**Background**
Rural and industrial fire services often reach a fire before they can get a hose to it. They need a firefighting quadcopter with an extinguisher launcher. It drops dry powder on the fire from above and shoots small extinguishing cartridges forward through windows. A small firm builds it to order, each one set up for a single fire service. Crews carry it in a van and open it at the roadside.

**Goals**
- Carry 20 kg of payload, containers and launcher included: two loads dropped separately, each with at least 5 kg of powder, and a launcher with nine places.
- Hover for 18 minutes with that payload and land with a fifth of the stored energy left.
- Give a full thrust of at least 1.7 times the take-off weight.
- One gloved person opens and locks it without tools, with no more than 100 N at the hand.

**Constraints**
- Take-off mass: no more than 75 kg.
- Width: no more than 3 m over the turning rotors, and no more than 1.2 m when folded, to fit between the van's wheel arches.
- Drops are made from 20 m or higher. The dropped containers need not be used again.
- The launcher takes certified cartridges of 50 mm diameter, 216 mm long and 450 g, with a 12.6 mm latch stud on the tail.
- If one holding device fails, no load may fall.
- A stop button on the outside shuts off all drives and the payload without software. No single broken lead in its circuit may stop a rotor in flight.
- It survives landings at 1 m/s on hard ground.
- It works in rain and smoke.
- Volume: 50 a year. Cost to make: no more than 25,000 euros, with little money tied up in tools.

---

**Four rotors inside three metres**

I budget 60 kg at take-off. Adding up the pieces gives nearer 64 kg without fuel, so I check against that. Each rotor then lifts 158 N in hover.

The motors stand 1,400 mm apart and carry 1,150 mm propellers, which makes 2,550 mm over the discs with 250 mm between neighbours. Smaller propellers would shrink the aircraft, but hover power rises as the diameter falls. The 1,150 mm discs need about 8.3 kW at 152 N each. Discs of 900 mm would need 8.3 × 1,150 / 900 = 10.6 kW, and the flight time would be lost.

At 3,200 rpm a rotor gives 310 N and needs about 15 N·m. A direct-drive outrunner of 75 rpm/V gives 0.127 N·m/A, so that takes 118 A from a 120 A controller. There is no gearbox to wear. Two 6002 bearings carry the shaft.

**Eighteen minutes of power**

At 64 kg, hover takes about 8.8 kW. A battery alone would need 8.8 × 0.3 h / 0.8 = 3.3 kWh, about 23 kg. I use a 1.56 kWh pack of 11 kg and a 5 kW petrol generator on the same 52 V bus, which weighs about 7 kg with its tank. The battery supplies the missing 3.8 kW: 1.25 kWh / 3.8 kW is about 20 minutes. An engine that carried the whole hover would be larger and leave nothing if it stopped. Here a full pack can still hold a hover for about ten minutes.

The engine hangs under the nose on silicone bushes. Their steel cores have flanges wider than the plate's holes, so the engine stays on if the rubber fails. The battery hangs under the tail, 292 mm behind the centre, and balances engine and launcher.

**Drop loads through the middle**

Two canisters stand side by side on the cross axis, so dropping them doesn't move the balance fore or aft. Dropping one 7 kg canister moves it 7 × 115 / 57 = 14 mm sideways, which the rotors trim out.

Hung below a closed body, 524 mm canisters would need much longer legs. Instead they pass through the body. Milled nose and tail frames are joined by two 6 mm ring plates and a keel, and the canisters stand in the rings with 239 mm of ground clearance.

Each canister rests on two opposite 10 mm bolts, and either is meant to hold it alone. A single hook would be lighter, but its failure would drop the load. The bolts reach 16 mm under the canister's ledges, and a 20 mm stroke draws them 4 mm clear. In hover with all the weight on one bolt, friction at the ledge and in the bolt's two lined bushes is about 69 × (0.15 + 4.1 × 0.1) = 39 N; the actuator gives 80 N. The price is that one stuck bolt keeps the canister aboard; how the pilot is warned and lands with it has to be worked out.

A lanyard starts a bought gas head after about 0.4 m of fall. The disc in the nose should burst 1.2 s later, about 11 m down, and blow the powder out. At 2.2 bar a moulded wall thinned to 2.4 mm bears 0.22 × 103 / 2.4 = 9.4 MPa where it is round; the flutes for the bolts will bend outward. Their floor lies 19 mm inside the round wall, so simple bending gives 0.22 × 103 × 19 / (2.4² / 6) = 450 MPa, far above HDPE's yield of about 25. The bolts need that depth, so the flutes must be stiffened, then tested.

**Nine tubes facing forward**

The launcher is a three-by-three rack at 59 mm pitch under the nose. Aluminium tubes sit between two milled blocks. The rear block clamps to the front cross tube, and two stays to the nose frame keep it from turning. Two crossed hairpin springs snap behind each cartridge's stud, and an O-ring steadies it at the muzzle. With only one spring, a break would leave nothing but the ring's friction. Either spring lets go at about 90 N, and a cartridge weighs 0.45 × 9.81 = 4.4 N. They lie 1.5 mm apart and let go one after the other, so the two peaks don't add up. A pan and tilt head would add mass and drives; the aircraft can turn instead.

**Folding to van width**

The arms fold by 110 degrees. The motor axes then stand about 413 mm from the centre line and the blades reach about 505 mm, so the width is about 1.01 m. A 90 degree fold would leave the axes at 606 mm, already too wide.

With upright hinges, front and rear arms would meet. I roll each hinge 13 degrees about its arm: front motors drop about 150 mm and rear ones rise as much, so the arms pass.

The joint must hold 310 × 0.642 = 199 N·m. A link and an eccentric lever pull with 3.2 kN, 78 mm from the hinge pin. This presses two pads, 27 mm from the pin, with about 9 kN; at 24.5 mm above and below the axis they hold 220 N·m. The margin is only a tenth. On the rear arms I estimate 177 N·m held against 158 net of the arm's own mass. Aircraft structure needs a factor of 1.5, which the joint misses, so fork and socket must grow taller, with their pads further from the axis. The rear arms decide: there the thrust also pulls the joint open and takes 220 − 177 = 43 N·m of its hold. At 1.5 times the load the pads need 24.5 × 1.5 × 158 / (220 − 1.5 × 43) = 37 mm. The frame backs the fork only to 28 mm, so the fork's seat, its screws and the pads' stiffness have to be worked out together. More pull in the link would use up the hand force instead. Disc springs under the cam keep the preload as it wears.

Fork, socket, link and lever are 7075. The arm is a 40 by 36 mm carbon tube, which bears 310 × 565 / 2,161 = 81 MPa at the socket's mouth.

Each blade pulls about 0.165 × 0.22 × 335² = 4.1 kN, with its centre of mass taken at 0.22 m. Its 8 mm pivot is held at both ends, so the shear is about 41 MPa.

**Landing without springs**

Splayed aluminium legs stand on skids with polyurethane sleeves, whose soles are 20 mm thick. At 1.2 m/s each should take 13 J and give about 12 mm. Sprung legs would give more travel, but they add joints and mass.

**Heat, petrol and rain**

A bright aluminium shield stands between the silencer and the right canister. The tank sits on a drip tray that drains down a rear leg. Foam gaskets close the equipment bays. The generator's controller stands outside them, in the open air with its own fan.

**A stop button with two lines**

The button feeds two separate run lines, one from each distribution board. Either keeps the rotors running; pressing the button grounds both and shuts off motors and ignition. The payload's supply is so far switched only by the flight controller; both boards need a circuit that cuts it without software when the lines are grounded. In a single signal cable, one cut would take both lines and stop a rotor. So each arm has two, on either side of the power leads, and each brings one run line and its own speed signal to its own input on the controller. The arm leads run inside the tubes, bend over bell mouths at the hinge and take the fold's length from a spiral.

**Making fifty a year**

A moulded carbon body would need large tools for 50 bodies. The cost aim decides for milled frames, laser-cut plates and stock tube. Milled corners follow the cutter, and the sheet parts are flat or have simple bends. Cover, lamp housings and the legs' corner clamps are printed in PA12. Only the pod shell, at 200 a year, earns an injection mould, so its walls widen toward the open top. Canisters and fuel tank are rotationally moulded. Stators, magnet rings, propeller blades, controllers, generator, battery, gas heads and cartridges are bought.

**Assembly and service**

Frames, keel and bands go between the ring plates first, then legs, generator, boards and releases. Arms are built aside and pinned on. Cover, tank, battery and rack follow, then propellers, and the canisters last, from above. The cover opens by a press catch, and the battery slides out once its plug is pulled and one pin is drawn.

**Check against the brief**

- Payload 20 kg: met by estimate with three cartridges loaded: with a launcher of about 4.3 kg, 2 × 7 + 4.3 + 3 × 0.45 = 19.7 kg. Six more add 2.7 kg and exceed it; whether the 20 kg must cover them is a question for the buyer. Each canister holds 5.5 kg of powder, and the rack has nine places.
- Hover 18 minutes: about 20 by calculation without the fuel's weight; to be tested. Each kilogram of fuel takes off about a minute, and a full rack about two and a half. With the brief's 20 kg, a full tank of about 2 kg leaves 19.7 − 2 = 17.7 minutes, just short; a full rack leaves 17.7 − 2.5 = 15.2. Is that enough for the buyer, or must the battery grow?
- Thrust 1.7 times the weight: 1,240 N / 631 N = 1.97 by calculation, or 1.8 with a full tank and a full rack; to be tested. It lasts only seconds, because the shafts alone take 20 kW.
- Hand force 100 N: estimated at 62 to 78 N; to be tested.
- Mass 75 kg: met by estimate, at about 64 kg without fuel and about 69 kg with a full tank and a full rack.
- Width: met, at 2.55 m open against 3 m and about 1.01 m folded against 1.2 m.
- Drop from 20 m: opening at about 11 m of fall is to be tested, once the flutes are changed.
- Cartridge fit: met; the muzzle is 50.5 mm for a 50 mm cartridge, the 12.6 mm stud passes a 14 mm hole, and the 216 mm length stands 8 mm out of the muzzle.
- One failed holder: to be tested. Either bolt should carry a canister, which then tilts in its rings. Either latch spring should hold a cartridge, with about 90 N against 4.4 N of weight; that the cartridge still leaves past both when fired has to be tested.
- Stop button and broken lead: missed for the payload until the boards cut its supply; the rest is to be tested. Each arm has two run lines and two speed signals, one of each in either cable. A cut through a whole cable leaves 2 − 1 = 1 of each, and the rotor should run on.
- Landing at 1 m/s: to be tested.
- Rain and smoke: to be tested. The open motors let rain in, so they have sealed bearings and varnished windings.
- Volume of 50 a year: not shown. The processes need few tools, but the hours for milling, printing and assembly have to be added up.
- Cost: not costed. Stock tube, laser-cut sheet, printed parts, shared left and right pieces and a single injection mould serve it. Parts, hours and moulds, the rotational ones included, must be priced against 25,000 euros before release.

The weak spots are the canisters' flutes, the arm lock's margin of a tenth, the motor controller's peak current and the full rack's extra mass. At 118 of 120 A the controller's heating must be worked out, or a larger one chosen.

The model that follows still has the low joint. It holds up the release, as do the flutes, the payload's cut-off and the battery, whose size depends on the hover test and the buyer's answer.

design.py (build123d, millimetres) builds the pieces and their assembly, and ends with product, the parts list, where each made piece names the folder of its shop programs. Its other words: bodies: what moves as one, the first standing still; joins: how the copies of a body hold; joints: a tree, each at 0 in the pose drawn; stops: copies that meet at the end of a range; cables: drawn only; order: each copy with the way it comes from, and how far; show: about six seconds of the product at work; bends: pressed aside as the other moves; limbs: a latch, tab or flap that bends as part of its piece; yearly: how many are made in a year; spec: the ratings, loads, sizes and flows of such a product; drives: what moves each axis; tools: tool points with their payload; balances: it walks, flies, swims or balances. Part 1 of 5:

FILE: design.py
"""Folding firefighting quadcopter with a petrol generator, two drop canisters and a nine-tube cartridge rack."""
import math
from functools import cache

from build123d import *


# Layout
MOTOR_XY, ARM_Z, ARM_HEADING = 700, 540, 36
FOLD_ROLL, FOLD_ANGLE = 13, 110  # folded together, the rear arms pass over the front arms and their blades
JOINT_REACH = 642  # rotor axis to the joint face of the fold
PROP_ANGLES = {"front left": -43, "front right": 46, "rear left": 50, "rear right": -53}

# Threads: ISO 261 pitches, ISO 273 medium clearance holes
PITCH = {2.5: 0.45, 3: 0.5, 4: 0.7, 5: 0.8, 6: 1, 8: 1.25}
CLEAR = {2.5: 2.9, 3: 3.4, 4: 4.5, 5: 5.5, 6: 6.6}
SINK, CROSS_HOLE = {5: 11.3, 6: 13.6}, CLEAR[4]  # ISO 10642 countersinks; holes for M4 cross bolts
LEAD_IN, TAPPING_PILOT, CLINCH_HOLE, STANDOFF_HOLE = 0.5, 2.3, {3: 4.2, 4: 5.4}, 4.2
DOWEL_HOLE, DOWEL_SLIP, DOWEL_DEPTH, DOWEL_OUT = 3.97, 4.03, 9, 5  # ISO 2338 4 m6, pressed in one piece and sliding in the other

# Nose and tail frames, drawn as the nose lies, z from the underside
FRAME_H, FRAME_FLOOR, FRAME_WALL = 56, 8, 6
FRAME_Z = ARM_Z - FRAME_H / 2
FRAME_TOP = FRAME_Z + FRAME_H
FRAME_END, FRAME_INNER, INNER_WALL = -365, -120, 12
NOSE_HALF, FRAME_HALF, SHOULDER_Y = 127, 158, -215
BAY_HALF = 110  # the side walls thicken toward the end wall, where they carry the arms' roll moment
CORNER_HALF, CUTTER_R, ROOT_BORE, ROOT_DEPTH, FORK_THREAD = 31, 7.5, 25, 42, 13
RING_SCREWS = [(s * x, -126) for x in (24, 92, 146) for s in (-1, 1)]
LEAD_CLAMP_AT, LEAD_CLAMP_X, BUNDLE_D = (125, -255), -85, 14  # the clamp that anchors an arm's leads: its screw, and its place along the arm
DECK_SCREWS = [(s * x, y) for x, y in ((104, -352), (60, -144), LEAD_CLAMP_AT) for s in (-1, 1)]
LID_SCREWS = [(s * x, y) for x, y in ((114, -362), (155, -160), (155, -200)) for s in (-1, 1)]
TRAY_SCREWS = [(s * 102, y) for y in (-165, -250, -335) for s in (-1, 1)]
DAMPER_SPOTS = [(s * 52, y) for y in (-270, -212) for s in (-1, 1)]
FLOOR_WINDOW_Y = (-345, -156)
LAMP_SLOT, USB_SLOT = (-76, 36, 36, 6), (-77, 18, 25, 10)  # x, z, width, height
CAMERA_AT, BUTTON_AT, DISPLAY_AT = (-23, 18), (0, 25), (70, 26)
BEZEL, BEZEL_WINDOW, DISPLAY = (62, 42, 7), (30, 21), (44, 32, 5)
BEZEL_SCREWS = [(a * 26.5, b * 16) for a in (-1, 1) for b in (-1, 1)]
DISPLAY_KEYS, KEY_HOLE, DISPLAY_LEAD = [(x, -12) for x in (-12, -4, 4, 12)], 3.4, 8
CATCH_GROOVE = (16, 40, 3, 6, 2.5)  # straight length, cutter, depth, width, lip
LIDAR_X, LIDAR_SCREWS_Z, LIDAR_LEAD, LEAD_HOLE, LEAD_HOLE_Z = 104, (16, 44), 6, 28, 35

# Centre rings and canisters
CANISTER_X, CANISTER_R, CANISTER_Z, CANISTER_WALL = 115, 106, 244, 3
CONE_Z, NECK_Z, NECK_R, NECK_TOP, SEAM_Z, SEAM_DEPTH = 361, 458, 31, 492, (333, 342, 351), 0.6
FLUTE_Y, FLUTE_W, FLUTE_FLARE, FLUTE_R = 87, 10, 30, 3  # floor and flanks of the two flutes that run down over the release bolts
NOSE_R, NOSE_Z, KNEE_Z, POWDER_Z = 55, 15, 48, 250  # the round nose ends in a flat for the outlet
OUTLET_HOLE, OUTLET_BORE, OUTLET_FLANGE, OUTLET_THREAD, HOLDER = 84, 74, (104, 3), (90, 12, 3), (100, 10, 5)  # M90 x 3
FILLER_D, FILLER_FLANGE, HEAD_THREAD, HEAD_BOTTLE = 44, (54, 3), (36, 14, 2), (30, 200)  # M36 x 2
HEAD_FLANGE, HEAD_VALVE, HEAD_WINDOW, LANYARD_Z, EYE = 4, (18, 19), (18, 7), 510, (6.5, 3.5, 11)
SEAL_CORD, SEAL_GROOVE, HEAD_SEAL, OUTLET_SEAL = 2.5, (3.3, 1.9), 41, 78  # O-rings in the faces, squeezed by a quarter
BEAD_Z, BARB, BRIDGE_T, GASKET, GASKET_GAP = 479, 0.8, 1.2, (44, 54, 5), 3.4  # barbs on four bridges in the fin cap snap under the bead of the neck
CAP_R, CAP_TOP, FIN_R, FIN_T, FIN_ANGLES = 37, 519, 92, 3, (42, 45)
RING_T, RING_IN, RING_OUT, RING_END = 6, 108, 131, 136
LOWER_RING_X, LOWER_RING_IN = 117, 113  # a falling canister may cock 18 degrees in the lower ring before it binds
BAND_BOLT_R, BAND_BOLT_ANGLES, BAND_ARC = 121, (-56, -28, 0, 28, 56), 66
KEEL_W, KEEL_FLANGE, KEEL_WEB, KEEL_SCREWS = 14, 8, 3, (-100, -45, 45, 100)
CORE_H = FRAME_H - RING_T
KEEL_CLIP_Y, KEEL_CLIP, KEEL_CLIP_SCREWS = 32, (12, CORE_H - 1, 1.5), (KEEL_FLANGE / 2, CORE_H - KEEL_FLANGE / 2)
HOSE_AT, HOSE_HOLE, HOSE_Z, PHASE_AT = (-22, 98), 12, 8, (32, -100)  # the fuel hose passes the rings behind the canisters, the generator's leads in front
BOLT_D, BOLT_Z, BOLT_LEN, BOLT_TIP, BOLT_STROKE, BOLT_BOSS = 10, 20, 63, -90, 20, -150
ACTUATOR_FACE, BOLT_THREAD, ACTUATOR_FEET, BOLT_BUSH = -175, 10, [(16, -16), (16, -46)], (12, 12)
BOLT_FLAT, BOLT_FLAT_LEN = 3, 20  # the flat that carries the canister, above the bolt's axis
SHIELD_X, SHIELD_Y, SHIELD_H, SHIELD_T = (62, 138), -138, 115, 1.5

# Equipment bay
DECK_T, SHELF_T, SPACER_LEN, STANDOFF_LEN = 2, 3, 53, 10
DECK_TOP = FRAME_FLOOR + DECK_T
BOARD, BOARD_Y = (124, 100, 2.4), -224
BOARD_HOLES = [(-23, -44), (23, -44), (-56, 44), (56, 44)]
CONNECTORS = {"Main": (36, 18, 18), "Power": (24, 13, 11)}  # width, height and pitch of the poles
POWER_SOCKETS = {"J1": ("Main", 0, -50, -90), "J2": ("Main", 0, 50, 90), "J3": ("Power", -62, -33, 180), "J4": ("Power", 62, -33, 0)}  # mouth x, y and heading
SIGNAL_PLUGS = {"J5": (-55, -12), "J6": (55, -12), "J7": (-55, 9), "J8": (55, 9), "J9": (-55, 29), "J10": (55, 29), "J11": (-26, 44), "J12": (28, 44), "J13": (33.5, -44), "J14": (-36, -12), "J15": (36, -12)}
PLUG_LEN, PINS_BACK, PIN_PITCH, PIN_HOLE = 14, 16, 4.2, 2.4
SOCKET_PINS = {kind: [(a * PIN_PITCH, (pole * pitch + b * PIN_PITCH) / 2) for pole in (-1, 1) for a in (0, -1, 1) for b in (-1, 1)] for kind, (_, _, pitch) in CONNECTORS.items()}
DECK_GROMMET, THIN_LEAD_HOLE, SPACER_SPOTS = (-78, -205), 8, [(s * 88, y) for y in (-318, -165) for s in (-1, 1)]
PILOT_AT, PILOT, PILOT_FEET = (-30, -215), (56, 44, 20), [(a * 34, b * 17) for a in (-1, 1) for b in (-1, 1)]
RADIO_AT, RADIO, RADIO_FEET = (54, -215), (32, 44, 16), [(0, -27), (0, 27)]

# Cover, z from the top of the frame
COVER_WALL, COVER_R, COVER_FRONT, COVER_REAR, COVER_HALF = 2.5, 7, -362, -140, 120
COVER_CREASE, COVER_H, COVER_GAP, COVER_BEAD = (117, -341, 80), 109, 2, (3, 112)
RIM_SEAL_T, REAR_SEAL_T, REAR_SEAL_GAP, REAR_SEAL_IN = 3, 4, 2.8, (147, 90)  # foam, squeezed by about a third; it lifts the cover when the catch is pressed
HINGE_X, HINGE_Y, HINGE_Z, HINGE_HOLES = 70, -135, 105, 10
ANTENNA_AT, GNSS_AT, ANTENNA_SCREWS, PAD_TOP = (-129, -160), (134, -160), 15, 109
CATCH_W, CATCH_H = 52, 57
CATCH_T, CATCH_BARB, CATCH_TRAVEL, CATCH_SCREWS = 4.5, 2.4, 5, [(s * 15, y) for y in (-337, -318) for s in (-1, 1)]
BULKHEAD_T, BULKHEAD_Y, COAX_HOLE = 1.5, -139, (-76, 45)
RECTIFIER, RECTIFIER_Z, RECTIFIER_FEET = (96, 78, 46), 45, [(a * 53, b * 20) for a in (-1, 1) for b in (-1, 1)]  # on the back of the bulkhead, in the open air
GLAND_AT, GLAND_D, GLAND_LEN = (20, 28), 26, 9
FOOT_NOTCH = 12  # the bulkhead's foot clears the two ring screws under the controller
COOLER, COOLER_Z, COOLER_SCREWS = (60, 15), 52, [(a * 25, b * 25) for a in (-1, 1) for b in (-1, 1)]  # 60 mm fan, holes on a 50 mm square

# Arm fold: x along the arm from the joint face, y toward the hinge pin
BLOCK, FORK_LEN, SOCKET_BLOCK, SOCKET_LEN, SLEEVE_D, SLEEVE_FLAT = 27, 24, 22, 77, 48, 23
FORK_SCREWS = [(a * 19, b * 17) for a in (-1, 1) for b in (-1, 1)]
FORK_SEAT, FORK_RECESS, CABLE_BORE, SPIGOT_LEN, FORK_DOWEL = 10, 11, 21, 3, (-22.5, 0)
GUIDE_D, GUIDE_LEN, GUIDE_FLANGE, GUIDE_BORE, GUIDE_R = 34, 14, (37, 1.5), 17, 16  # bell mouths that the leads bend over when the arm folds
SLACK_R, SLACK_PITCH, SLACK_TURNS, SLACK_X = 13, 90, 4, 110  # heat-set spiral in the tube: it gives 126, the fold draws up to 76
PIN_Y, PIN_D, EAR_R, EAR_GAP, KNUCKLE, BEAK_LAND, BUSH_D = 42, 10, 10.5, 18, 16.5, (-7.5, -18), 13
STOW_AT, STOW_HOLE, STOW_EAR, STOW_BEAK = (-14, 35), 5.2, 39, (-21, 37)  # the plunger that holds the folded arm, in the fork's coordinates
LINK_PIVOT, LEVER_PIVOT, LOCK_PIN_D = (-12, -36), (31, -36), 6
SET_PIN_D, SET_THROW, SET_HEAD, SET_SLOT, SET_THREAD = (10, 9, 7), 0.4, (14, 4), 2, 10  # the eccentric that sets the lock's preload
LOCK_HALF, LINK_PLAY, CHEEK, LINK_R, LINK_BACK, LINK_WEB = 11, 0.2, 5, 8, -46, (-3, 18.5, 2)
CAM_R, CAM_THROW, CAM_PAST, LEVER_END, LEVER_BUSH = 8, 3, 5, 104, (8, 10)
PAD_Y, PAD_Z, RELIEF = 12, 22.5, 0.5  # the joint bears on two pads near the hinge: 3.2 kN in the link presses them with 9 kN, which holds 220 N m
RIB_X, RIB_Y, STEM_D, SHOE, SHOE_FLATS, SADDLE_R = 12.3, -43.5, 6, (19, 4.8), (-5, 8.9), 14  # the cam's shoe and the rib that carries it
DISC_SPRING, DISC_FREE, DISC_FITTED = (6.4, 14, 1.5), 2, 1.85  # DIN 6796 M6, two in series
CAM_PRELOAD = 0.02  # the set pin is turned anticlockwise, about a quarter turn, until the shoe's clip stands 0.3 off the rib; that turn, and the play and stretch that it takes up, aren't drawn
LINK_ANGLE, LEVER_ANGLE, PLUNGER_AT, PLUNGER_HOLE, PLUNGER_STROKE = 30, 104, (46, -36), 4.3, 6
TUBE_D, TUBE_WALL, TUBE_SEAT, TUBE_END, CROSS_BOLT_X, FIT_BOLT = 40, 2, 7, -56, 50, (5, 45, 4)

# Motor pod: origin where the rotor axis meets the tube's axis, x outward
MOUNT_END, MOUNT_NOSE, MOUNT_HALF, MOUNT_Z = -120, 34, 33, (22, 30)
CLAMP_X, CLAMP_W, CLAMP_SCREW_Y, CLAMP_GAP, CAP_EAR = (-113, -67), 14, 27, 1, 15
MOTOR_PCD, HUB_PCD, VENT_R, LID_SCREW_R = 56, 36, 39, 47
BASE_VENT, BELL_VENT, LAMP_HOLE, SHELL_THREAD, SHAFT_THREAD = 16, 20, 10, 7.5, 13
HUB_PILOT, HUB_BORE, PLATE_BORE, WAVE_SEAT, PIVOT_BOLT = (26.05, 3.2), 16, 14, (17, 0.6), (8, 30, 6)
ESC, ESC_X, ESC_FEET = (64, 44, 22), -6, [(x, s * 27.5) for x in (-34, 6) for s in (-1, 1)]
SHELL_WALL, SHELL_SCREWS_X, SHELL_SCREW_Z, SHELL_HALF = 2.5, (-100, -80), 26, 37
POD_FLOOR, POD_SEAM, POD_TOP, POD_FOOT_X, POD_FOOT_H = -32, 29.8, 40, 6, 2
POD_LEVELS = {POD_FLOOR: [(50, 18), (30, 27), (-32, 27), (-66, 25), (-122.6, 25)],
              -17: [(58, 21), (31, 42), (-32, 42), (-66, 36.3), (-123.3, 36.3)],
              23: [(68.3, 25), (28, 62.3), (-32, 62.3), (-66, 36.9), (-123.9, 36.9)],
              POD_SEAM: [(68.5, 25.1), (28.1, 62.5), (-32.1, 62.5), (-66, SHELL_HALF), (-124, SHELL_HALF)],
              POD_TOP: [(57, 22), (24, 55), (-26, 55), (-60, SHELL_HALF), (-124, SHELL_HALF)]}
LAMP_X, LAMP_HALF, LAMP_TOP, LAMP_SCREWS = (-118, -62), 35, 60, [(-90, -27), (-90, 27)]
LENS, LENS_Z, LAMP_BOARD, LAMP_BOARD_X, LAMP_LEAD = (42, 22, 6), 45, (48, 24, 1.6), -107, (-52, 25)
BELL_D, BELL_Z, WEB_Z, MOTOR_TOP, STATOR_Z = 114, 42, (73, 78), 85, (46, 68)
BEARING, BEARING_Z = (15, 32, 9), (28, 58)  # 6002
BLADE_PIVOT, ROOT_R, ROOT_T, WASHER_T, BLADE_FLOAT, POST_HALF = 35, 15, 14, 1, 0.1, 20
LUG_Z, TOP_PLATE_T, LUG_FILLET, PIVOT_D = 91, 5, 1, PIVOT_BOLT[0]
TOP_PLATE_Z = LUG_Z + PIVOT_BOLT[1] - TOP_PLATE_T  # the pivot's shoulder ends flush with the plate, which lies on the hub's post
LUG_TOP = TOP_PLATE_Z - BLADE_FLOAT - ROOT_T - 2 * WASHER_T
BLADE_Z = LUG_TOP + WASHER_T + ROOT_T / 2
BLADE_ROWS = [  # station, leading and trailing edge in plan, their heights, thickness
    (16, 14, -14, 0, 0, 13), (42, 19, -30, 4, -7, 13), (76, 24, -50, 8, -17, 11), (120, 26, -51, 9, -16, 9), (175, 25, -46, 9, -12, 8),
    (235, 24, -41, 8, -9, 7), (295, 23, -35, 7, -7, 6), (355, 21, -30, 4, -7, 5), (410, 18, -26, 1, -8, 4.5), (465, 14, -24, -4, -11, 4),
    (508, 7, -25, -11, -16, 3), (540, -7, -31, -22, -25, 2)]

# Landing gear: leg stations are measured up from the skid's axis
SKID_X, SKID_Z, SKID_HALF, LEG_Y, LEG_SPLAY = 256, 31, 274, 203, 13.5
LEG_D, CROSS_D, GEAR_WALL, TEE_D, TEE_BOLT_Y = 22, 20, 1.5, 28, 26
TEE_RUN, TEE_TOP, TEE_ROUND, TEE_CROTCH = 38, 52, 10, 5.2
SKID_SLEEVE, SKID_CAP = (32, 56), (27, 20, 13)
SOLE_HALF, SOLE_LEN = 10, 38  # the sleeve's sole lies SKID_Z under the skid's axis
LEG_FOOT, TEE_BOLT, CROSS_STATION, LEG_SEAT, SOCKET_BOLT, LEG_SOCKET_LEN = 15, 38, 300, 12, 35, 52
SPLAY = math.radians(LEG_SPLAY)
LEG_REACH = (FRAME_Z - SKID_Z) / math.cos(SPLAY)
LEG_TOP_X = SKID_X - LEG_REACH * math.sin(SPLAY)
CROSS_X, CROSS_Z = SKID_X - CROSS_STATION * math.sin(SPLAY), SKID_Z + CROSS_STATION * math.cos(SPLAY)
CROSS_STOP, CROSS_BOLT, PRINTED_PLAY, LEG_BORE = 16, (28, 44), 0.4, LEG_D + 0.2
LEG_SCREWS, LEG_FLANGE = [(x, y) for x in (-10, 8) for y in (-22, 22)], (29, 7)

# Cartridge rack: x across, y up, z forward
RACK_Z, RACK_PITCH, RACK_HALF, RACK_CORNER = 199, 59, 92, 16
RACK_FACE, RACK_FLANGE, RACK_COLLAR, RACK_BLOCK, RACK_SEAT = -400, 8, 24, 20, 10
RACK_TUBE_D, RACK_TUBE_WALL, RACK_ROD_D, RACK_ROD_AT, RACK_GAP_HOLE = 55, 2, 8, 82, 12
MUZZLE_D, MUZZLE_RIM, RIM_H, RIM_BLEND = 50.5, 58, 1.5, 2.6
RACK_CELLS = [(a * RACK_PITCH, b * RACK_PITCH) for b in (1, 0, -1) for a in (-1, 0, 1)]
RACK_GAPS = [(a * RACK_PITCH / 2, b * RACK_PITCH / 2) for a in (-1, 1) for b in (-1, 1)]
RACK_RODS = [p for a in (-1, 1) for b in (-1, 1) for p in ((a * RACK_PITCH / 2, b * RACK_ROD_AT), (b * RACK_ROD_AT, a * RACK_PITCH / 2))]
RACK_REAR = -LEG_Y + CLAMP_GAP
RACK_ROD_LEN = RACK_REAR - RACK_FACE - RACK_FLANGE
HANGER_X, HANGER_W, HANGER_SCREWS, RACK_CAP_T, RACK_BORE = 52, 16, 16, 14, RACK_TUBE_D + 0.3
STAY_T, STAY_FOOT, STAY_SCREWS, STAY_Y = 12, (38, 7), (22, 32), RACK_REAR + RACK_BLOCK
COLLAR_TOP, COLLAR_SCREWS = 91.1, [(a * RACK_PITCH + b * 6, -12) for a in (-1, 0, 1) for b in (-1, 1)]
CARTRIDGE_LEN, CARTRIDGE_OUT = 216, (0, 0, 36)
STUD_NECK, STUD_HEAD, STUD_LEN, STUD_HOLE, LATCH_WEB = 9.6, 12.6, 9, 14, 4  # the stud on a cartridge's tail, and the wall that it passes
LATCH_WIRE, LATCH_HALF, LATCH_BOW, LATCH_TIP = 1.4, 6, -20.5, 26
LATCH_POCKET, LATCH_SLOT, LATCH_BOSS = 42, (-27.3, 28.7, 13.5), (30, 16, 4.4)
LATCH_ROOM = (17, 39.6, 1.5)  # in the pocket's floor, for the second spring that lies across the first

# Generator set: origin on the crank axis above the cylinder
ENGINE_Y, ENGINE_Z, ENGINE_PAD, ENGINE_PLATE_T = -258, 449, 38, 5
DAMPER, DAMPER_HOLE, CORE_D, CORE_FLANGE, CORE_THREAD, DAMPER_SQUEEZE = (24, 20), 14, 10, (26, 2.5), 14, 1  # the engine rests on rubber on the flanges of steel cores
ENGINE_SCREWS = [(a * 22, y) for a in (-1, 1) for y in (-12, 46)]
CRANKCASE_Y, PHASE_X, PHASE_SOCKET, PHASE_PLUG = 100, 12, (30, 10, 1.5), (36, 20)  # M30 x 1.5 on the back of the crankcase
FAN_R, FAN_Y, FILTER_AT, SILENCER_AT, SILENCER_Y = 60, (-64, -44), (-112, -72), (99, -18), (-32, 108)
PIPE_D, PIPE_WALL, PIPE_RUN, PIPE_BEND, PIPE_R, PIPE_TAIL, PIPE_LEAN = 22, 1.5, 42, 55, 44, 28, 35

# Fuel tank and battery
TANK, TANK_Y, TANK_R, TANK_WALL, TANK_NECK = (200, 176, 95), 285, 14, 3, (44, 20)
STRAP_X, STRAP_W, STRAP_T, STRAP_FOOT, STRAP_HOLE, LID_T = 76, 20, 1.5, 22, 13, 2
LID_SEAL_T, LID_GAP, CRADLE_T, CRADLE_H, CRADLE_HALF, DRAIN_Y = 1.5, 1, 2.5, 12, 108, -62
TANK_Z = FRAME_TOP + LID_GAP + LID_T + CRADLE_T
STRAP_SCREWS = [(a * STRAP_X, b * (TANK[1] / 2 + STRAP_HOLE)) for a in (-1, 1) for b in (-1, 1)]
TANK_OUTLET_X, TANK_OUTLET_Z, TANK_PLAY, TANK_PAD, PAD_GAP = 54, 20, 1.2, (20, 120, 6), 4
COCK_OUT, COCK_STEM, COCK_BORE, COCK_PLUG, CLUNK, CLUNK_Y = 11, 6, 3, 7, (14, 22), 46
BATTERY, BATTERY_Y = (172, 284, 116), 292  # 14 cells, 30 Ah
TRAY_T, TRAY_PLAY, TRAY_FLANGE, TRAY_OVER, BAR_D, BAR_Z = 2, 1, 23, 12, 8, -70
BAR_SLEEVE, SLEEVE_SQUEEZE, TRAY_NOTCH = (12, 120), 0.8, (92, 360)
BATTERY_PIN, BATTERY_PIN_HOLE, CLIP_WIRE = (8, 190), 8.3, 1.8
TRAY_HALF, TRAY_H, TRAY_LEN = BATTERY[0] / 2 + TRAY_PLAY, BATTERY[2] + 2 * TRAY_T, BATTERY[1] + 2 * TRAY_OVER

X, Y, Z = Vector(1, 0, 0), Vector(0, 1, 0), Vector(0, 0, 1)
CUT = Mode.SUBTRACT
FRONT = Plane((0, 0, 0), x_dir=X, z_dir=-Y)  # sketch x, y are x, z


def polar(r, degrees, at=(0, 0)):
    return at[0] + r * math.cos(math.radians(degrees)), at[1] + r * math.sin(math.radians(degrees))


def circle_of(r, count, start=0):
    return [polar(r, start + 360 * k / count) for k in range(count)]


def level(points, z):
    return [(x, y, z) for x, y in points]


def both_sides(half):
    """An outline from its right half."""
    return half + [(-p[0], *p[1:]) for p in reversed(half) if p[0]]


def corners(x0, y0, x1, y1, r=0):
    return [(x0, y0, r), (x1, y0, r), (x1, y1, r), (x0, y1, r)]


def centred(w, h, r=0, at=(0, 0)):
    return corners(at[0] - w / 2, at[1] - h / 2, at[0] + w / 2, at[1] + h / 2, r)


def outline(points):
    """The face inside corners (x, y) or (x, y, radius)."""
    spots, runs = [Vector(p[0], p[1]) for p in points], []
    for k, p in enumerate(spots):
        r = points[k][2] if len(points[k]) > 2 else 0
        a, b = (spots[k - 1] - p).normalized(), (spots[(k + 1) % len(spots)] - p).normalized()
        half = math.radians(a.get_angle(b)) / 2
        runs.append((p + a * (r / math.tan(half)), p + (a + b).normalized() * (r / math.sin(half) - r), p + b * (r / math.tan(half))) if r else (p,))
    edges = []
    for run, after in zip(runs, runs[1:] + runs[:1]):
        if len(run) == 3:
            edges.append(Edge.make_three_point_arc(*run))
        if (after[0] - run[-1]).length > 1e-6:
            edges.append(Edge.make_line(run[-1], after[0]))
    face = Face(Wire(edges))
    return face if face.normal_at().Z > 0 else -face


def inset(points, by):
    """Corners moved inward by a wall's thickness; they run anticlockwise."""
    spots, moved = [Vector(p[0], p[1]) for p in points], []
    for k, p in enumerate(spots):
        a, b = (p - spots[k - 1]).normalized(), (spots[(k + 1) % len(spots)] - p).normalized()
        q = p + Z.cross(a + b) * (by / (1 + a.dot(b)))
        r = points[k][2] if len(points[k]) > 2 else 0
        moved.append((q.X, q.Y, r - math.copysign(1, a.cross(b).Z) * by if r else 0))
    return moved


def tangent(point, centre, r, side):
    """Where a line from the point touches the circle."""
    dx, dy = point[0] - centre[0], point[1] - centre[1]
    return polar(r, math.degrees(math.atan2(dy, dx) + side * math.acos(r / math.hypot(dx, dy))), centre)


def slab(points, low, high, plane=Plane.XY, mode=Mode.ADD):
    extrude(plane.offset(low) * outline(points), amount=high - low, dir=plane.z_dir, mode=mode)


def turned(points, plane=Plane.XY, mode=Mode.ADD, arc=360):
    """Revolves corners (radius, height) about the plane's normal."""
    revolve(plane * (Plane.XZ * outline(points)), Axis(plane.origin, plane.z_dir), arc, mode=mode)


def posts(d, points, way, length, mode=Mode.ADD):
    add([Solid.make_cylinder(d / 2, length, Plane(p, z_dir=way)) for p in points], mode=mode)


def holes(d, points, way, depth, mouth=0):
    """Holes from the points, with a countersink or lead-in of that diameter."""
    posts(d, points, way, depth, CUT)
    if mouth:
        add([Solid.make_cone(mouth / 2, d / 2, (mouth - d) / 2, Plane(p, z_dir=way)) for p in points], mode=CUT)


def tapped(d, points, way, depth):
    """Blind threads, drilled two and a half pitches deeper."""
    holes(d, points, way, depth)
    holes(d - PITCH[d], points, way, depth + 2.5 * PITCH[d])


def shaft_profile(d, low, high, edge=LEAD_IN, bore=0):
    r, b = d / 2, bore / 2
    return [(b, low), (r - edge, low), (r, low + edge), (r, high - edge), (r - edge, high), (b, high)]


def arm_heading(side):
    return Vector(side * math.cos(math.radians(ARM_HEADING)), -math.sin(math.radians(ARM_HEADING)))


def pod_plane(side):
    return Plane((side * MOTOR_XY, -MOTOR_XY, FRAME_H / 2), x_dir=arm_heading(side), z_dir=Z)


def fold_plane(side, roll):
    """The joint face of a fold in a frame's coordinates."""
    out = arm_heading(side)
    pinward = Z.cross(out) * (side * math.cos(math.radians(roll))) - Z * math.sin(math.radians(roll))
    return Plane(pod_plane(side).origin - out * JOINT_REACH, x_dir=out, z_dir=out.cross(pinward))


# ---------------------------------------------------------------- Centre frame
BAY = both_sides([(BAY_HALF, FRAME_END + FRAME_WALL, CUTTER_R), (FRAME_HALF - FRAME_WALL, SHOULDER_Y, 30), (FRAME_HALF - FRAME_WALL, FRAME_INNER - INNER_WALL, CUTTER_R)])
LEG_HOLES = [(s * (LEG_TOP_X + x), y - LEG_Y) for s in (-1, 1) for x, y in LEG_SCREWS]
STAY_HOLES = [(s * HANGER_X, STAY_Y + y) for s in (-1, 1) for y in STAY_SCREWS]


def frame_body(roll):
    """What nose and tail frame share: a milled tub with two corner faces for the forks and two bosses for the release bolts."""
    wall = FRAME_INNER - INNER_WALL
    out, across = arm_heading(1), Z.cross(arm_heading(1))
    face = fold_plane(1, 0).origin - out * FORK_LEN
    fore, aft = face - across * CORNER_HALF, face + across * CORNER_HALF
    neck, waist = fore - out * ((fore.X - NOSE_HALF) / out.X), aft - out * 40
    with BuildPart() as frame:
        slab(both_sides([(NOSE_HALF, FRAME_END, 12), (neck.X, neck.Y, CUTTER_R), (fore.X, fore.Y, 2), (aft.X, aft.Y, 2), (waist.X, waist.Y, 10), (FRAME_HALF, SHOULDER_Y, 30), (FRAME_HALF, FRAME_INNER)]), 0, FRAME_H)
        slab(BAY, FRAME_FLOOR, FRAME_H, mode=CUT)
        slab(corners(-200, -RING_END - 0.2, 200, 0), CORE_H, FRAME_H, mode=CUT)
        slab(centred(26, 30, 5.5, (0, 25)), -FRAME_INNER, INNER_WALL - FRAME_INNER, FRONT, CUT)  # cable way to the keel
        for side in (-1, 1):
            slab(centred(52, 34, 5.5, (side * 58, 25)), -FRAME_INNER, 9 - FRAME_INNER, FRONT, CUT)  # lightening pocket
            boss = both_sides([(11, BOLT_BOSS, 3), (11, wall, CUTTER_R), (20, wall), (20, wall + 2)])
            slab([(side * CANISTER_X + p[0], *p[1:]) for p in boss], FRAME_FLOOR, BOLT_Z + 12)
            holes(BOLT_BUSH[0], [(side * CANISTER_X, FRAME_INNER, BOLT_Z)], -Y, FRAME_INNER - BOLT_BOSS)
            root = fold_plane(side, roll)
            holes(ROOT_BORE, [root.from_local_coords((-FORK_LEN, 0, 0))], -root.x_dir, ROOT_DEPTH, ROOT_BORE + 2 * LEAD_IN)
            tapped(6, [root.from_local_coords((-FORK_LEN, y, z)) for y, z in FORK_SCREWS], -root.x_dir, FORK_THREAD)
            holes(DOWEL_HOLE, [root.from_local_coords((-FORK_LEN, *FORK_DOWEL))], -root.x_dir, DOWEL_DEPTH)
        tapped(5, level(RING_SCREWS, CORE_H), -Z, 12)
        tapped(5, level(RING_SCREWS, 0), Z, 12)
        holes(4, level(DECK_SCREWS, 0), Z, FRAME_FLOOR)
        tapped(5, level(LEG_HOLES, 0), Z, FRAME_FLOOR + 2)  # two of them run on into the foot of the side walls
    return frame.part


@cache
def make_nose_frame():
    near, far = FLOOR_WINDOW_Y
    with BuildPart() as frame:
        add(frame_body(FOLD_ROLL))
        slab(corners(-44, near, 44, far, 8), 0, FRAME_FLOOR, mode=CUT)
        for side in (-1, 1):
            slab([(side * x, y, 8) for x, y in ((62, near), (108, near), (118, -300), (108, far), (62, far))], 0, FRAME_FLOOR, mode=CUT)
        holes(5, level(STAY_HOLES, 0), Z, FRAME_FLOOR)
        holes(CLEAR[6], level(DAMPER_SPOTS, FRAME_FLOOR), -Z, FRAME_FLOOR, SINK[6])
        for x, z, w, h in (LAMP_SLOT, USB_SLOT):
            slab(centred(w, h, 2.8, (x, z)), -FRAME_END - FRAME_WALL, -FRAME_END, FRONT, CUT)
        for d, (x, z) in ((12, CAMERA_AT), (16, BUTTON_AT), (DISPLAY_LEAD, DISPLAY_AT)):
            holes(d, [(x, FRAME_END, z)], Y, FRAME_WALL)
        holes(2.5, [(DISPLAY_AT[0] + x, FRAME_END, DISPLAY_AT[1] + z) for x, z in BEZEL_SCREWS], Y, FRAME_WALL)
        run, cutter, depth, width, lip = CATCH_GROOVE
        slab(centred(run + cutter, cutter, cutter / 2, (0, FRAME_END + FRAME_WALL - depth + cutter / 2)), FRAME_H - lip - width, FRAME_H - lip, mode=CUT)
    return frame.part


@cache
def make_tail_frame():
    with BuildPart() as frame:
        add(frame_body(-FOLD_ROLL))
        slab(both_sides([(x, y, 8) for x, y in ((94, FLOOR_WINDOW_Y[0]), (94, -236), (112, -236), (112, -177), (94, -177), (94, FLOOR_WINDOW_Y[1]))]), 0, FRAME_FLOOR, mode=CUT)
        holes(5, level(TRAY_SCREWS, 0), Z, FRAME_FLOOR)
        tapped(3, level(LID_SCREWS, FRAME_H), -Z, 8)
        holes(LEAD_HOLE, [(0, FRAME_END, LEAD_HOLE_Z)], Y, FRAME_WALL)
        holes(3, [(LIDAR_X, FRAME_END, z) for z in LIDAR_SCREWS_Z], Y, FRAME_WALL + CUTTER_R)
        holes(LIDAR_LEAD, [(LIDAR_X, FRAME_END, sum(LIDAR_SCREWS_Z) / 2)], Y, FRAME_WALL + CUTTER_R)
    return frame.part


BAND_BOLTS = [polar(BAND_BOLT_R, a) for a in BAND_BOLT_ANGLES]


def ring_blank(centre, r):
    """What the two ring plates share, with this centre and radius of the canisters' holes."""
    with BuildPart() as plate:
        with BuildSketch():
            RectangleRounded(2 * FRAME_HALF, 2 * RING_END, 3)
            with Locations((-CANISTER_X, 0), (CANISTER_X, 0)):
                Circle(RING_OUT)
            with Locations((-centre, 0), (centre, 0)):
                Circle(r, mode=CUT)
        extrude(amount=RING_T)
        holes(CLEAR[5], [(x, s * y, 0) for x, y in RING_SCREWS for s in (-1, 1)], Z, RING_T)
        holes(CLEAR[4], [(0, y, 0) for y in KEEL_SCREWS] + [(s * (CANISTER_X + x), y, 0) for x, y in BAND_BOLTS for s in (-1, 1)], Z, RING_T)
        holes(HOSE_HOLE, level([HOSE_AT], 0), Z, RING_T)
        holes(LEAD_HOLE, level([PHASE_AT], 0), Z, RING_T)
    return plate.part


@cache
def make_ring_plate():
    with BuildPart() as plate:
        add(ring_blank(CANISTER_X, RING_IN))
        holes(7, [(s * x, y, 0) for x, y in (polar(118, a, (CANISTER_X, 0)) for a in (-42, -14, 14, 42)) for s in (-1, 1)], Z, RING_T)
    return plate.part


@cache
def make_lower_ring_plate():
    return ring_blank(LOWER_RING_X, LOWER_RING_IN)


SHIELD_SCREWS, SHIELD_FOOT = [(x, y) for x, y in RING_SCREWS if x > SHIELD_X[0]], FRAME_INNER + 2


@cache
def make_heat_shield():  # bright sheet between the silencer and the right canister, z from the lower ring plate's underside
    t, y = SHIELD_T, SHIELD_Y
    with BuildPart() as shield:
        slab([(y, -SHIELD_H), (y, 0, 2 * t), (SHIELD_FOOT, 0), (SHIELD_FOOT, -t), (y + t, -t, t), (y + t, -SHIELD_H)], *SHIELD_X, Plane.YZ)
        slab([(SHIELD_X[0], y + 4), (FRAME_HALF - 4, y + 4, 3), (FRAME_HALF - 4, SHIELD_FOOT, 3), (SHIELD_X[0], SHIELD_FOOT)], -t, 0)
        holes(CLEAR[5], level(SHIELD_SCREWS, 0), -Z, t)
    return shield.part


@cache
def make_ring_band():
    with BuildPart() as band:
        with BuildSketch(Plane.XZ.rotated((0, 0, -BAND_ARC))):
            Polygon(*[(RING_OUT - r, z) for r, z in ((1, 0), (1, CORE_H), (8, CORE_H), (8, CORE_H - 3), (4, CORE_H - 6), (4, 6), (8, 3), (8, 0))], align=None)
        revolve(axis=Axis.Z, revolution_arc=2 * BAND_ARC)
        for angle in BAND_BOLT_ANGLES:
            slab([(BAND_BOLT_R - 5, -5, 4.9), (RING_OUT - 3, -5), (RING_OUT - 3, 5), (BAND_BOLT_R - 5, 5, 4.9)], 0, CORE_H, Plane.XY.rotated((0, 0, angle)))
        holes(CLEAR[4], level(BAND_BOLTS, 0), Z, CORE_H)
    return band.part


KEEL_CLIP_HOLES = [(KEEL_W / 2, s * KEEL_CLIP_Y, z) for s in (-1, 1) for z in KEEL_CLIP_SCREWS]


@cache
def make_keel():
    half = -FRAME_INNER - 0.1
    with BuildPart() as keel:
        slab(centred(KEEL_W, 2 * half), 0, CORE_H)
        slab(corners(KEEL_WEB - KEEL_W / 2, -half, KEEL_W, half), KEEL_FLANGE, CORE_H - KEEL_FLANGE, mode=CUT)
        holes(4, [(0, y, 0) for y in KEEL_SCREWS], Z, CORE_H)
        tapped(3, KEEL_CLIP_HOLES, -X, 8)
    return keel.part


@cache
def make_keel_clip():  # keeps the cables in the keel, clear of the canister
    with BuildPart() as clip:
        slab(centred(*KEEL_CLIP[:2], 2), 0, KEEL_CLIP[2])
        holes(CLEAR[3], [(0, z - CORE_H / 2, 0) for z in KEEL_CLIP_SCREWS], Z, KEEL_CLIP[2])
    return clip.part


ACTUATOR_HOLES = [(s * (CANISTER_X - x), ACTUATOR_FACE + y) for s in (-1, 1) for x, y in ACTUATOR_FEET]
STANDOFF_SPOTS = [(x, BOARD_Y + y) for x, y in BOARD_HOLES]


@cache
def make_deck():
    front, side, rear = inset(BAY, 0.6)[:3]
    with BuildPart() as deck:
        slab(both_sides([front, side, (rear[0], BOLT_BOSS - 2, 3), (93, BOLT_BOSS - 2, 3), (93, -RING_END - 1, 3)]), 0, DECK_T)
        holes(CLEAR[4], level(DECK_SCREWS + SPACER_SPOTS, 0), Z, DECK_T)
        holes(STANDOFF_HOLE, level(STANDOFF_SPOTS + ACTUATOR_HOLES, 0), Z, DECK_T)
        holes(THIN_LEAD_HOLE, level([DECK_GROMMET], 0), Z, DECK_T)
    return deck.part


def feet(at, spots):
    return [(at[0] + x, at[1] + y) for x, y in spots]


SHELF_THREADS = feet(PILOT_AT, PILOT_FEET) + feet(RADIO_AT, RADIO_FEET)


@cache
def make_shelf():
    with BuildPart() as shelf:
        slab(both_sides([(44, -254, 4), (44, -300, 4), (72, -326, 4), (96, -326, 6), (96, -308, 4), (60, -292, 4), (60, -256, 4), (72, -246, 4), (72, -182, 4), (96, -174, 4), (96, -156, 6), (76, -156, 4), (50, -178, 4)]), 0, SHELF_T)
        holes(CLEAR[4], level(SPACER_SPOTS, 0), Z, SHELF_T)
        holes(3, level(SHELF_THREADS, 0), Z, SHELF_T)
    return shelf.part


ROD_THREAD = 12


def tapped_rod(d, length):
    with BuildPart() as rod:
        turned(shaft_profile(d, 0, length))
        tapped(4, [(0, 0, 0)], Z, ROD_THREAD)
        tapped(4, [(0, 0, length)], -Z, ROD_THREAD)
    return rod.part


@cache
def make_shelf_spacer():
    return tapped_rod(BAR_D, SPACER_LEN)


@cache
def make_release_bolt():
    with BuildPart() as bolt:
        turned(shaft_profile(BOLT_D - 0.05, 0, BOLT_LEN, 0.8))
        slab(corners(BOLT_FLAT, -BOLT_D, BOLT_D, BOLT_D), BOLT_LEN - BOLT_FLAT_LEN, BOLT_LEN, mode=CUT)
        tapped(4, [(0, 0, 0)], Z, BOLT_THREAD)
    return bolt.part


@cache
def make_display_bezel():
    with BuildPart() as bezel:
        slab(centred(*BEZEL[:2], 4), 0, BEZEL[2])
        slab(centred(DISPLAY[0] + 0.3, DISPLAY[1] + 0.3, 3), 0, DISPLAY[2], mode=CUT)
        slab(centred(*BEZEL_WINDOW, 2, (-2, 3)), 0, BEZEL[2], mode=CUT)
        holes(CLEAR[2.5], level(BEZEL_SCREWS, 0), Z, BEZEL[2])
        holes(KEY_HOLE, level(DISPLAY_KEYS, 0), Z, BEZEL[2])
    return bezel.part


@cache
def make_distribution_board():
    with BuildPart() as board:
        slab(centred(*BOARD[:2], 3), 0, BOARD[2])
        holes(3.2, level(BOARD_HOLES, 0), Z, BOARD[2])
        holes(PIN_HOLE, [(Pos(x, y) * Rot(0, 0, heading) * Pos(u - PINS_BACK, v)).position for kind, x, y, heading in POWER_SOCKETS.values() for u, v in SOCKET_PINS[kind]], Z, BOARD[2])
    return board.part


# ---------------------------------------------------------------- Cover
def cover_body(wall):
    """The faceted hood, or the room under it."""
    foot, crease = Vector(COVER_HALF, COVER_FRONT, 0), Vector(COVER_CREASE)
    flank = (Vector(FRAME_HALF, SHOULDER_Y + 2, 0) - foot).cross(crease - foot).normalized()
    facets = [(foot, X.cross(crease - foot)), (crease, X.cross(Vector(0, COVER_REAR, COVER_H) - crease)), (foot, flank), (Vector(-foot.X, foot.Y, 0), Vector(-flank.X, flank.Y, flank.Z))]
    with BuildPart() as hood:
        slab(corners(wall - FRAME_HALF, -420, FRAME_HALF - wall, COVER_REAR + 30), -30, 160)
        for point, normal in facets:
            split(bisect_by=Plane(point - normal.normalized() * wall, z_dir=normal), keep=Keep.BOTTOM)
        fillet([e for e in hood.edges() if e.center().Z > -29 and e.center().Y < COVER_REAR + 29], COVER_R - wall)
    return hood.part


HINGE_LEAF_Y, HINGE_LEAF_Z, HINGE_FOOT_Z, CATCH_TOP = -17, -8, -19, CATCH_H - 1


@cache
def make_cover():
    with BuildPart() as inner:
        for side in (-1, 1):
            slab(centred(34, 20, 3, (side * HINGE_X, HINGE_Y + HINGE_LEAF_Y)), HINGE_Z + HINGE_LEAF_Z, COVER_H + 5)
            slab([(-335, 74), (HINGE_Y - 20, 98), (HINGE_Y - 20, 115), (-335, 115)], side * HINGE_X - 1, side * HINGE_X + 1, Plane.YZ)
        posts(9, level(CATCH_SCREWS, CATCH_TOP), Z, 40)
        for x, y in CATCH_SCREWS[:2]:
            slab(corners(x - 1.25, y - 12, x + 1.25, CATCH_SCREWS[2][1] + 20), CATCH_H + 2, 95)
        slab(both_sides([(REAR_SEAL_IN[0], 0), (FRAME_HALF, 0), (FRAME_HALF, COVER_H)])[::-1] + both_sides([(*REAR_SEAL_IN, 4)]), REAR_SEAL_GAP - BULKHEAD_Y, REAR_SEAL_GAP + COVER_WALL - BULKHEAD_Y, FRONT)  # flange for the gasket
        for side in (-1, 1):
            slab(corners(side * HINGE_X - 16.3, COVER_REAR, side * HINGE_X + 16.3, COVER_REAR - 6), HINGE_Z + HINGE_LEAF_Z - 2.3, HINGE_Z + HINGE_LEAF_Z, mode=CUT)
        add(cover_body(COVER_WALL / 2), mode=Mode.INTERSECT)
    with BuildPart() as cover:
        add(cover_body(0))
        add(cover_body(COVER_WALL), mode=CUT)
        add(inner.part)
        r, half = COVER_BEAD
        turned([(0, -half), (r, -half, r - 0.5), (r, half, r - 0.5), (0, half)], Plane((0, COVER_FRONT + 0.5, COVER_GAP + r - 0.5), z_dir=X))
        slab(corners(-200, -400, 200, COVER_REAR), COVER_GAP, 200, mode=Mode.INTERSECT)
        slab(corners(-CATCH_W / 2 - 0.5, -380, CATCH_W / 2 + 0.5, -342), 0, CATCH_H, mode=CUT)
        slab(centred(42, 18, 8, ANTENNA_AT), PAD_TOP - 9, PAD_TOP)
        posts(32, level([GNSS_AT], PAD_TOP - 9), Z, 9)
        holes(8.4, level([GNSS_AT], PAD_TOP), -Z, 9)
        holes(TAPPING_PILOT, [(ANTENNA_AT[0] + s * ANTENNA_SCREWS, ANTENNA_AT[1], PAD_TOP) for s in (-1, 1)], -Z, 9)
        holes(TAPPING_PILOT, [(a * HINGE_X + b * HINGE_HOLES, HINGE_Y + HINGE_LEAF_Y, HINGE_Z + HINGE_LEAF_Z) for a in (-1, 1) for b in (-1, 1)], Z, 8.2)
        holes(TAPPING_PILOT, level(CATCH_SCREWS, CATCH_TOP), Z, 10)
    return cover.part


@cache
def make_cover_catch():
    """A stiff bracket whose face is a tongue; the barb hangs under the tongue's root, so a pull on the cover doesn't draw it out of the nose frame's groove."""
    top, low, wall, lip, half = CATCH_TOP, RIM_SEAL_T + 0.5, FRAME_END + FRAME_WALL, -CATCH_GROOVE[4] - 0.1, CATCH_W / 2 - 2.5
    with BuildPart() as catch:
        slab([(-368, low, 2), (-340.5, low), (-340.5, top), (-360, top, 3)], -CATCH_W / 2, CATCH_W / 2, Plane.YZ)
        slab([(-365.2, 6.5), (-356, 6.5), (-356, 0), (-342, 0), (-342, top - CATCH_T), (-358.3, top - CATCH_T)], -half, half, Plane.YZ, CUT)  # the back wall stops spray that passes the slits
        for side in (-1, 1):
            slab(corners(side * (half - 0.8), -380, side * half, -342), 0, top - CATCH_T, mode=CUT)
        slab([(-21, -348), (21, -348), (21, CATCH_SCREWS[2][1] + 6, 4), (-21, CATCH_SCREWS[2][1] + 6, 4)], top - CATCH_T, top)
        slab([(wall + 0.4, 6.5), (wall + 0.4, lip), (wall - CATCH_BARB, lip), (wall - CATCH_BARB, lip - 0.6), (wall + 7.5, -14), (wall + 9, -14), (wall + 4.5, 6.5)], -7, 7, Plane.YZ)
        holes(3.2, level(CATCH_SCREWS, top), -Z, CATCH_T)
    return catch.part


@cache
def make_cover_gasket():
    outer = both_sides([(COVER_HALF + 0.5, COVER_FRONT - 1, 8), (FRAME_HALF, SHOULDER_Y, 30), (FRAME_HALF, BULKHEAD_Y)])
    with BuildPart() as gasket:
        slab(outer, 0, RIM_SEAL_T)
        slab(BAY, 0, RIM_SEAL_T, mode=CUT)
    return gasket.part

@cache
def make_bulkhead_gasket():
    half = FRAME_HALF - COVER_WALL - 0.5
    with BuildPart() as gasket:
        slab(both_sides([(half, RIM_SEAL_T), (half, HINGE_Z, 4)]), 0, REAR_SEAL_T)
        slab(both_sides([(REAR_SEAL_IN[0], 0), (*REAR_SEAL_IN, 4)]), 0, REAR_SEAL_T, mode=CUT)
        for side in (-1, 1):
            slab(centred(35, 21, 1, (side * HINGE_X, HINGE_Z)), 0, REAR_SEAL_T, mode=CUT)
    return gasket.part


BULKHEAD_H, BULKHEAD_FOOT = HINGE_Z, FRAME_INNER + 2
HINGE_NUTS = [(a * HINGE_X + b * HINGE_HOLES, BULKHEAD_Y, HINGE_Z + HINGE_FOOT_Z) for a in (-1, 1) for b in (-1, 1)]
RECTIFIER_NUTS = [(x, BULKHEAD_Y, RECTIFIER_Z + z) for x, z in RECTIFIER_FEET]
COVERED_SCREWS = [(x, y) for x, y in RING_SCREWS if abs(x) < RECTIFIER[0] / 2]
FOOT_SCREWS = [p for p in RING_SCREWS if p not in COVERED_SCREWS]


@cache
def make_bulkhead():
    t, y, half = BULKHEAD_T, BULKHEAD_Y, FRAME_HALF - 1
    with BuildPart() as wall:
        slab([(y, BULKHEAD_H), (y, 0, 2 * t), (BULKHEAD_FOOT, 0), (BULKHEAD_FOOT, t), (y + t, t, t), (y + t, BULKHEAD_H)], -half, half, Plane.YZ)
        for side in (-1, 1):
            slab(centred(35, 9, 0, (side * HINGE_X, HINGE_Z)), -y - t, -y, FRONT, CUT)
            slab(centred(13, 21, 0, (side * HINGE_X, HINGE_Z)), -y - t, -y, FRONT, CUT)
        holes(CLINCH_HOLE[3], HINGE_NUTS + RECTIFIER_NUTS, Y, t)
        holes(THIN_LEAD_HOLE, [(COAX_HOLE[0], y, COAX_HOLE[1])], Y, t)
        holes(GLAND_D + 0.5, [(GLAND_AT[0], y, GLAND_AT[1])], Y, t)
        holes(CLEAR[5], level(FOOT_SCREWS, 0), Z, t)
        for sx, sy in COVERED_SCREWS:
            slab(centred(FOOT_NOTCH, 3 * FOOT_NOTCH, FOOT_NOTCH / 2, (sx, sy + FOOT_NOTCH)), 0, t, mode=CUT)
    return wall.part


# ---------------------------------------------------------------- Arm fold
PIN_AT = (0, PIN_Y)
CAM_AT = polar(CAM_THROW, 180 + CAM_PAST, LEVER_PIVOT)
SHOE_AT = (RIB_X + 2 * DISC_FITTED, LEVER_PIVOT[1])
SADDLE = (CAM_AT[1] - SHOE_AT[1], CAM_AT[0] - CAM_R + CAM_PRELOAD - SHOE_AT[0])  # its lowest point, in the shoe's x and z
LINK_HALF = LOCK_HALF + LINK_PLAY + CHEEK
SET_AT = (LINK_PIVOT[0] + SET_THROW, LINK_PIVOT[1])  # the slack end of the eccentric, so that all of its travel shortens the link
GUIDE_SUNK = 0.3


def when_open(point):
    """Where the point of the socket lies that meets this point of the fork when the arm is folded."""
    p = (Vector(*point) - Vector(*PIN_AT)).rotate(Axis.Z, -FOLD_ANGLE)
    return p.X, p.Y + PIN_Y


def guide_seat(way, depth):
    """The recess for a lead guide in a joint face."""
    holes(GUIDE_D + 0.2, [(0, 0, 0)], X * way, depth)
    holes(GUIDE_FLANGE[0] + 0.4, [(0, 0, 0)], X * way, GUIDE_FLANGE[1] + GUIDE_SUNK)


def ear(way, low, high, root):
    """An ear round the hinge pin, blended into the joint face; way -1 on the fork, 1 on the socket."""
    blend = 5.2
    blend_y = PIN_Y - math.sqrt((EAR_R + blend) ** 2 - blend ** 2)
    touch = polar(EAR_R, math.degrees(math.atan2(blend_y - PIN_Y, -way * blend)), PIN_AT)
    with BuildSketch() as sketch:
        Polygon((0, BLOCK - 5), (0, blend_y), touch, PIN_AT, tangent(root, PIN_AT, EAR_R, way), root, (root[0], BLOCK - 5), align=None)
        with Locations(PIN_AT):
            Circle(EAR_R)
        with Locations((-way * blend, blend_y)):
            Circle(blend, mode=CUT)
    extrude(Plane.XY.offset(low) * sketch.sketch, amount=high - low, dir=Z)


@cache
def make_arm_fork():
    lug = LINK_R - 0.5
    with BuildPart() as fork:
        slab(corners(-FORK_LEN, -BLOCK, 0, BLOCK), -BLOCK, BLOCK)
        ear(-1, EAR_GAP, BLOCK, (-FORK_LEN, STOW_EAR))
        ear(-1, -BLOCK, -EAR_GAP, (-FORK_LEN, STOW_EAR))
        slab([(-FORK_LEN, -BLOCK), tangent((-FORK_LEN, -BLOCK), LINK_PIVOT, lug, 1), tangent((0, -BLOCK), LINK_PIVOT, lug, -1), (0, -BLOCK)], -LOCK_HALF, LOCK_HALF)
        posts(2 * lug, level([LINK_PIVOT], -LOCK_HALF), Z, 2 * LOCK_HALF)
        posts(ROOT_BORE - 0.1, [(-FORK_LEN, 0, 0)], -X, SPIGOT_LEN)
        holes(CABLE_BORE, [(0, 0, 0)], -X, FORK_LEN + SPIGOT_LEN)
        guide_seat(-1, GUIDE_LEN + 2 * GUIDE_SUNK)
        holes(DOWEL_SLIP, [(0, *FORK_DOWEL)], -X, FORK_LEN)
        holes(CLEAR[6], [(0, y, z) for y, z in FORK_SCREWS], -X, FORK_LEN)
        holes(FORK_RECESS, [(0, y, z) for y, z in FORK_SCREWS], -X, FORK_SEAT)
        for way in (-1, 1):
            holes(PIN_D, [(*PIN_AT, way * BLOCK)], Z * -way, BLOCK, PIN_D + 2 * LEAD_IN)
        holes(SET_PIN_D[1], level([LINK_PIVOT], -BLOCK), Z, 2 * BLOCK)
        holes(10, level([STOW_AT], -BLOCK), Z, 2 * BLOCK)  # M10 x 1 in both ears, for left and right arms
    return fork.part


@cache
def make_arm_socket():
    heel, toe = [when_open((x, BLOCK)) for x in BEAK_LAND]  # this land meets the fork when the arm is folded
    back = when_open(STOW_BEAK)
    with BuildPart() as socket:
        slab(both_sides([(BLOCK - 8, -BLOCK), (BLOCK, 8 - BLOCK), (BLOCK, BLOCK - 8), (BLOCK - 8, BLOCK)]), 0, SOCKET_BLOCK, Plane.YZ)
        with BuildSketch(Plane.YZ.offset(SOCKET_BLOCK)):
            Circle(SLEEVE_D / 2)
            Rectangle(SLEEVE_D, 2 * SLEEVE_FLAT, mode=Mode.INTERSECT)
        extrude(amount=SOCKET_LEN - SOCKET_BLOCK)
        ear(1, -KNUCKLE, KNUCKLE, (SOCKET_BLOCK, BLOCK))
        slab([tangent(heel, PIN_AT, EAR_R, 1), PIN_AT, tangent((SOCKET_BLOCK, BLOCK), PIN_AT, EAR_R, 1), (*back, 4), toe, heel], -KNUCKLE, KNUCKLE)
        slab(corners(0, RIB_Y, RIB_X, -BLOCK), -LOCK_HALF, LOCK_HALF)
        slab([(2 * RIB_Y, -2 * BLOCK), (PAD_Y, -2 * BLOCK), (PAD_Y, -PAD_Z), (BLOCK - 5, -PAD_Z, 5.2), (BLOCK - 5, PAD_Z, 5.2), (PAD_Y, PAD_Z), (PAD_Y, 2 * BLOCK), (2 * RIB_Y, 2 * BLOCK)], 0, RELIEF, Plane.YZ, CUT)
        holes(STEM_D, [(0, SHOE_AT[1], 0)], X, RIB_X)
        holes(TUBE_D + 0.2, [(SOCKET_LEN, 0, 0)], -X, SOCKET_LEN - TUBE_SEAT, TUBE_D + 0.2 + 2 * LEAD_IN)
        guide_seat(1, TUBE_SEAT)
        for way in (-1, 1):
            holes(BUSH_D, [(*PIN_AT, way * KNUCKLE)], Z * -way, KNUCKLE, BUSH_D + 2 * LEAD_IN)
        holes(STOW_HOLE, level([when_open(STOW_AT)], -BLOCK), Z, 2 * BLOCK)
        holes(FIT_BOLT[0], [(CROSS_BOLT_X, 0, -BLOCK)], Z, 2 * BLOCK)
    return socket.part


@cache
def make_lead_guide():
    r, (flange, thick) = GUIDE_BORE / 2, GUIDE_FLANGE
    with BuildPart() as guide:
        turned([(r, 0), (flange / 2, 0), (flange / 2, thick), (GUIDE_D / 2, thick), (GUIDE_D / 2, GUIDE_LEN - LEAD_IN), (GUIDE_D / 2 - LEAD_IN, GUIDE_LEN), (r, GUIDE_LEN)])
        turned([(0, -2), (r + GUIDE_R, -2), (r + GUIDE_R, GUIDE_LEN - 0.5 - GUIDE_R), (r, GUIDE_LEN - 0.5 - GUIDE_R, GUIDE_R), (r, GUIDE_LEN), (0, GUIDE_LEN)], mode=CUT)
    return guide.part


@cache
def make_lock_link():
    (kx, ky), (bx, _), (web0, web1, web_t), gap = LINK_PIVOT, PLUNGER_AT, LINK_WEB, LOCK_HALF + LINK_PLAY
    swing = math.radians(LINK_ANGLE)
    heel = (-BLOCK - ky - 10 * math.sin(swing)) / math.cos(swing)  # meets the fork when the link is open
    with BuildPart() as link:
        slab([(kx - 10, ky + heel), (kx - 10, ky - 3, 3), (kx - 5, LINK_BACK, 3), (bx + LINK_R, LINK_BACK, LINK_R), (bx + LINK_R, ky + LINK_R, LINK_R), (kx, ky + LINK_R)], -LINK_HALF, LINK_HALF)
        slab(corners(kx - 20, LINK_BACK + web_t, bx + 20, 0), -gap, gap, mode=CUT)
        for x0, x1 in ((kx - 20, web0), (web1, bx + 20)):
            slab(corners(x0, -gap, x1, gap, 2.6), 0, 60, FRONT, CUT)
        holes(LOCK_PIN_D, level([LEVER_PIVOT], -LINK_HALF), Z, 2 * LINK_HALF)
        holes(SET_PIN_D[0], level([SET_AT], LINK_HALF), -Z, CHEEK)
        holes(SET_PIN_D[2], level([SET_AT], -LINK_HALF), Z, CHEEK)
        holes(8, level([PLUNGER_AT], -LINK_HALF), Z, 2 * LINK_HALF)  # M8 x 0.75 in both cheeks, for left and right arms
    return link.part


@cache
def make_lock_lever():
    """Its hard-anodised cam runs greased on the bronze shoe: about 75 N at the tip shuts or opens it."""
    back, (cx, cy) = CAM_AT[1] - CAM_R, CAM_AT
    with BuildPart() as lever:
        posts(2 * CAM_R, level([CAM_AT], -LOCK_HALF), Z, 2 * LOCK_HALF)
        slab([(cx, back), (LEVER_END, back, 1.5), (LEVER_END, back + 4, 1.5), (72, back + 6, 5.2), (69, -SLEEVE_D / 2, 1), (63, -SLEEVE_D / 2, 1), (62, cy + CAM_R - 2, 5.2), tangent((62, cy + CAM_R - 2), CAM_AT, CAM_R, 1)], -LOCK_HALF, LOCK_HALF)
        holes(PLUNGER_HOLE, level([PLUNGER_AT], -LOCK_HALF), Z, 2 * LOCK_HALF)  # the plunger pins the shut lever to the link
        holes(LEVER_BUSH[0], level([LEVER_PIVOT], -LOCK_HALF), Z, 2 * LOCK_HALF)
    return lever.part


def pin_profile(d, grip, head, groove, clip, high=2, tip=2.6):
    """A headed pin with a DIN 6799 groove; the head bears at z = 0."""
    r, g, end = d / 2 - 0.025, -grip - 0.1, -grip - clip - tip
    return [(0, end), (r - LEAD_IN, end), (r, end + LEAD_IN), (r, g - clip - 0.05), (groove / 2, g - clip - 0.05), (groove / 2, g), (r, g), (r, 0), (head / 2, 0), (head / 2, high - LEAD_IN), (head / 2 - LEAD_IN, high), (0, high)]


HINGE_PIN = pin_profile(PIN_D, 2 * BLOCK, 15, 8, 1)
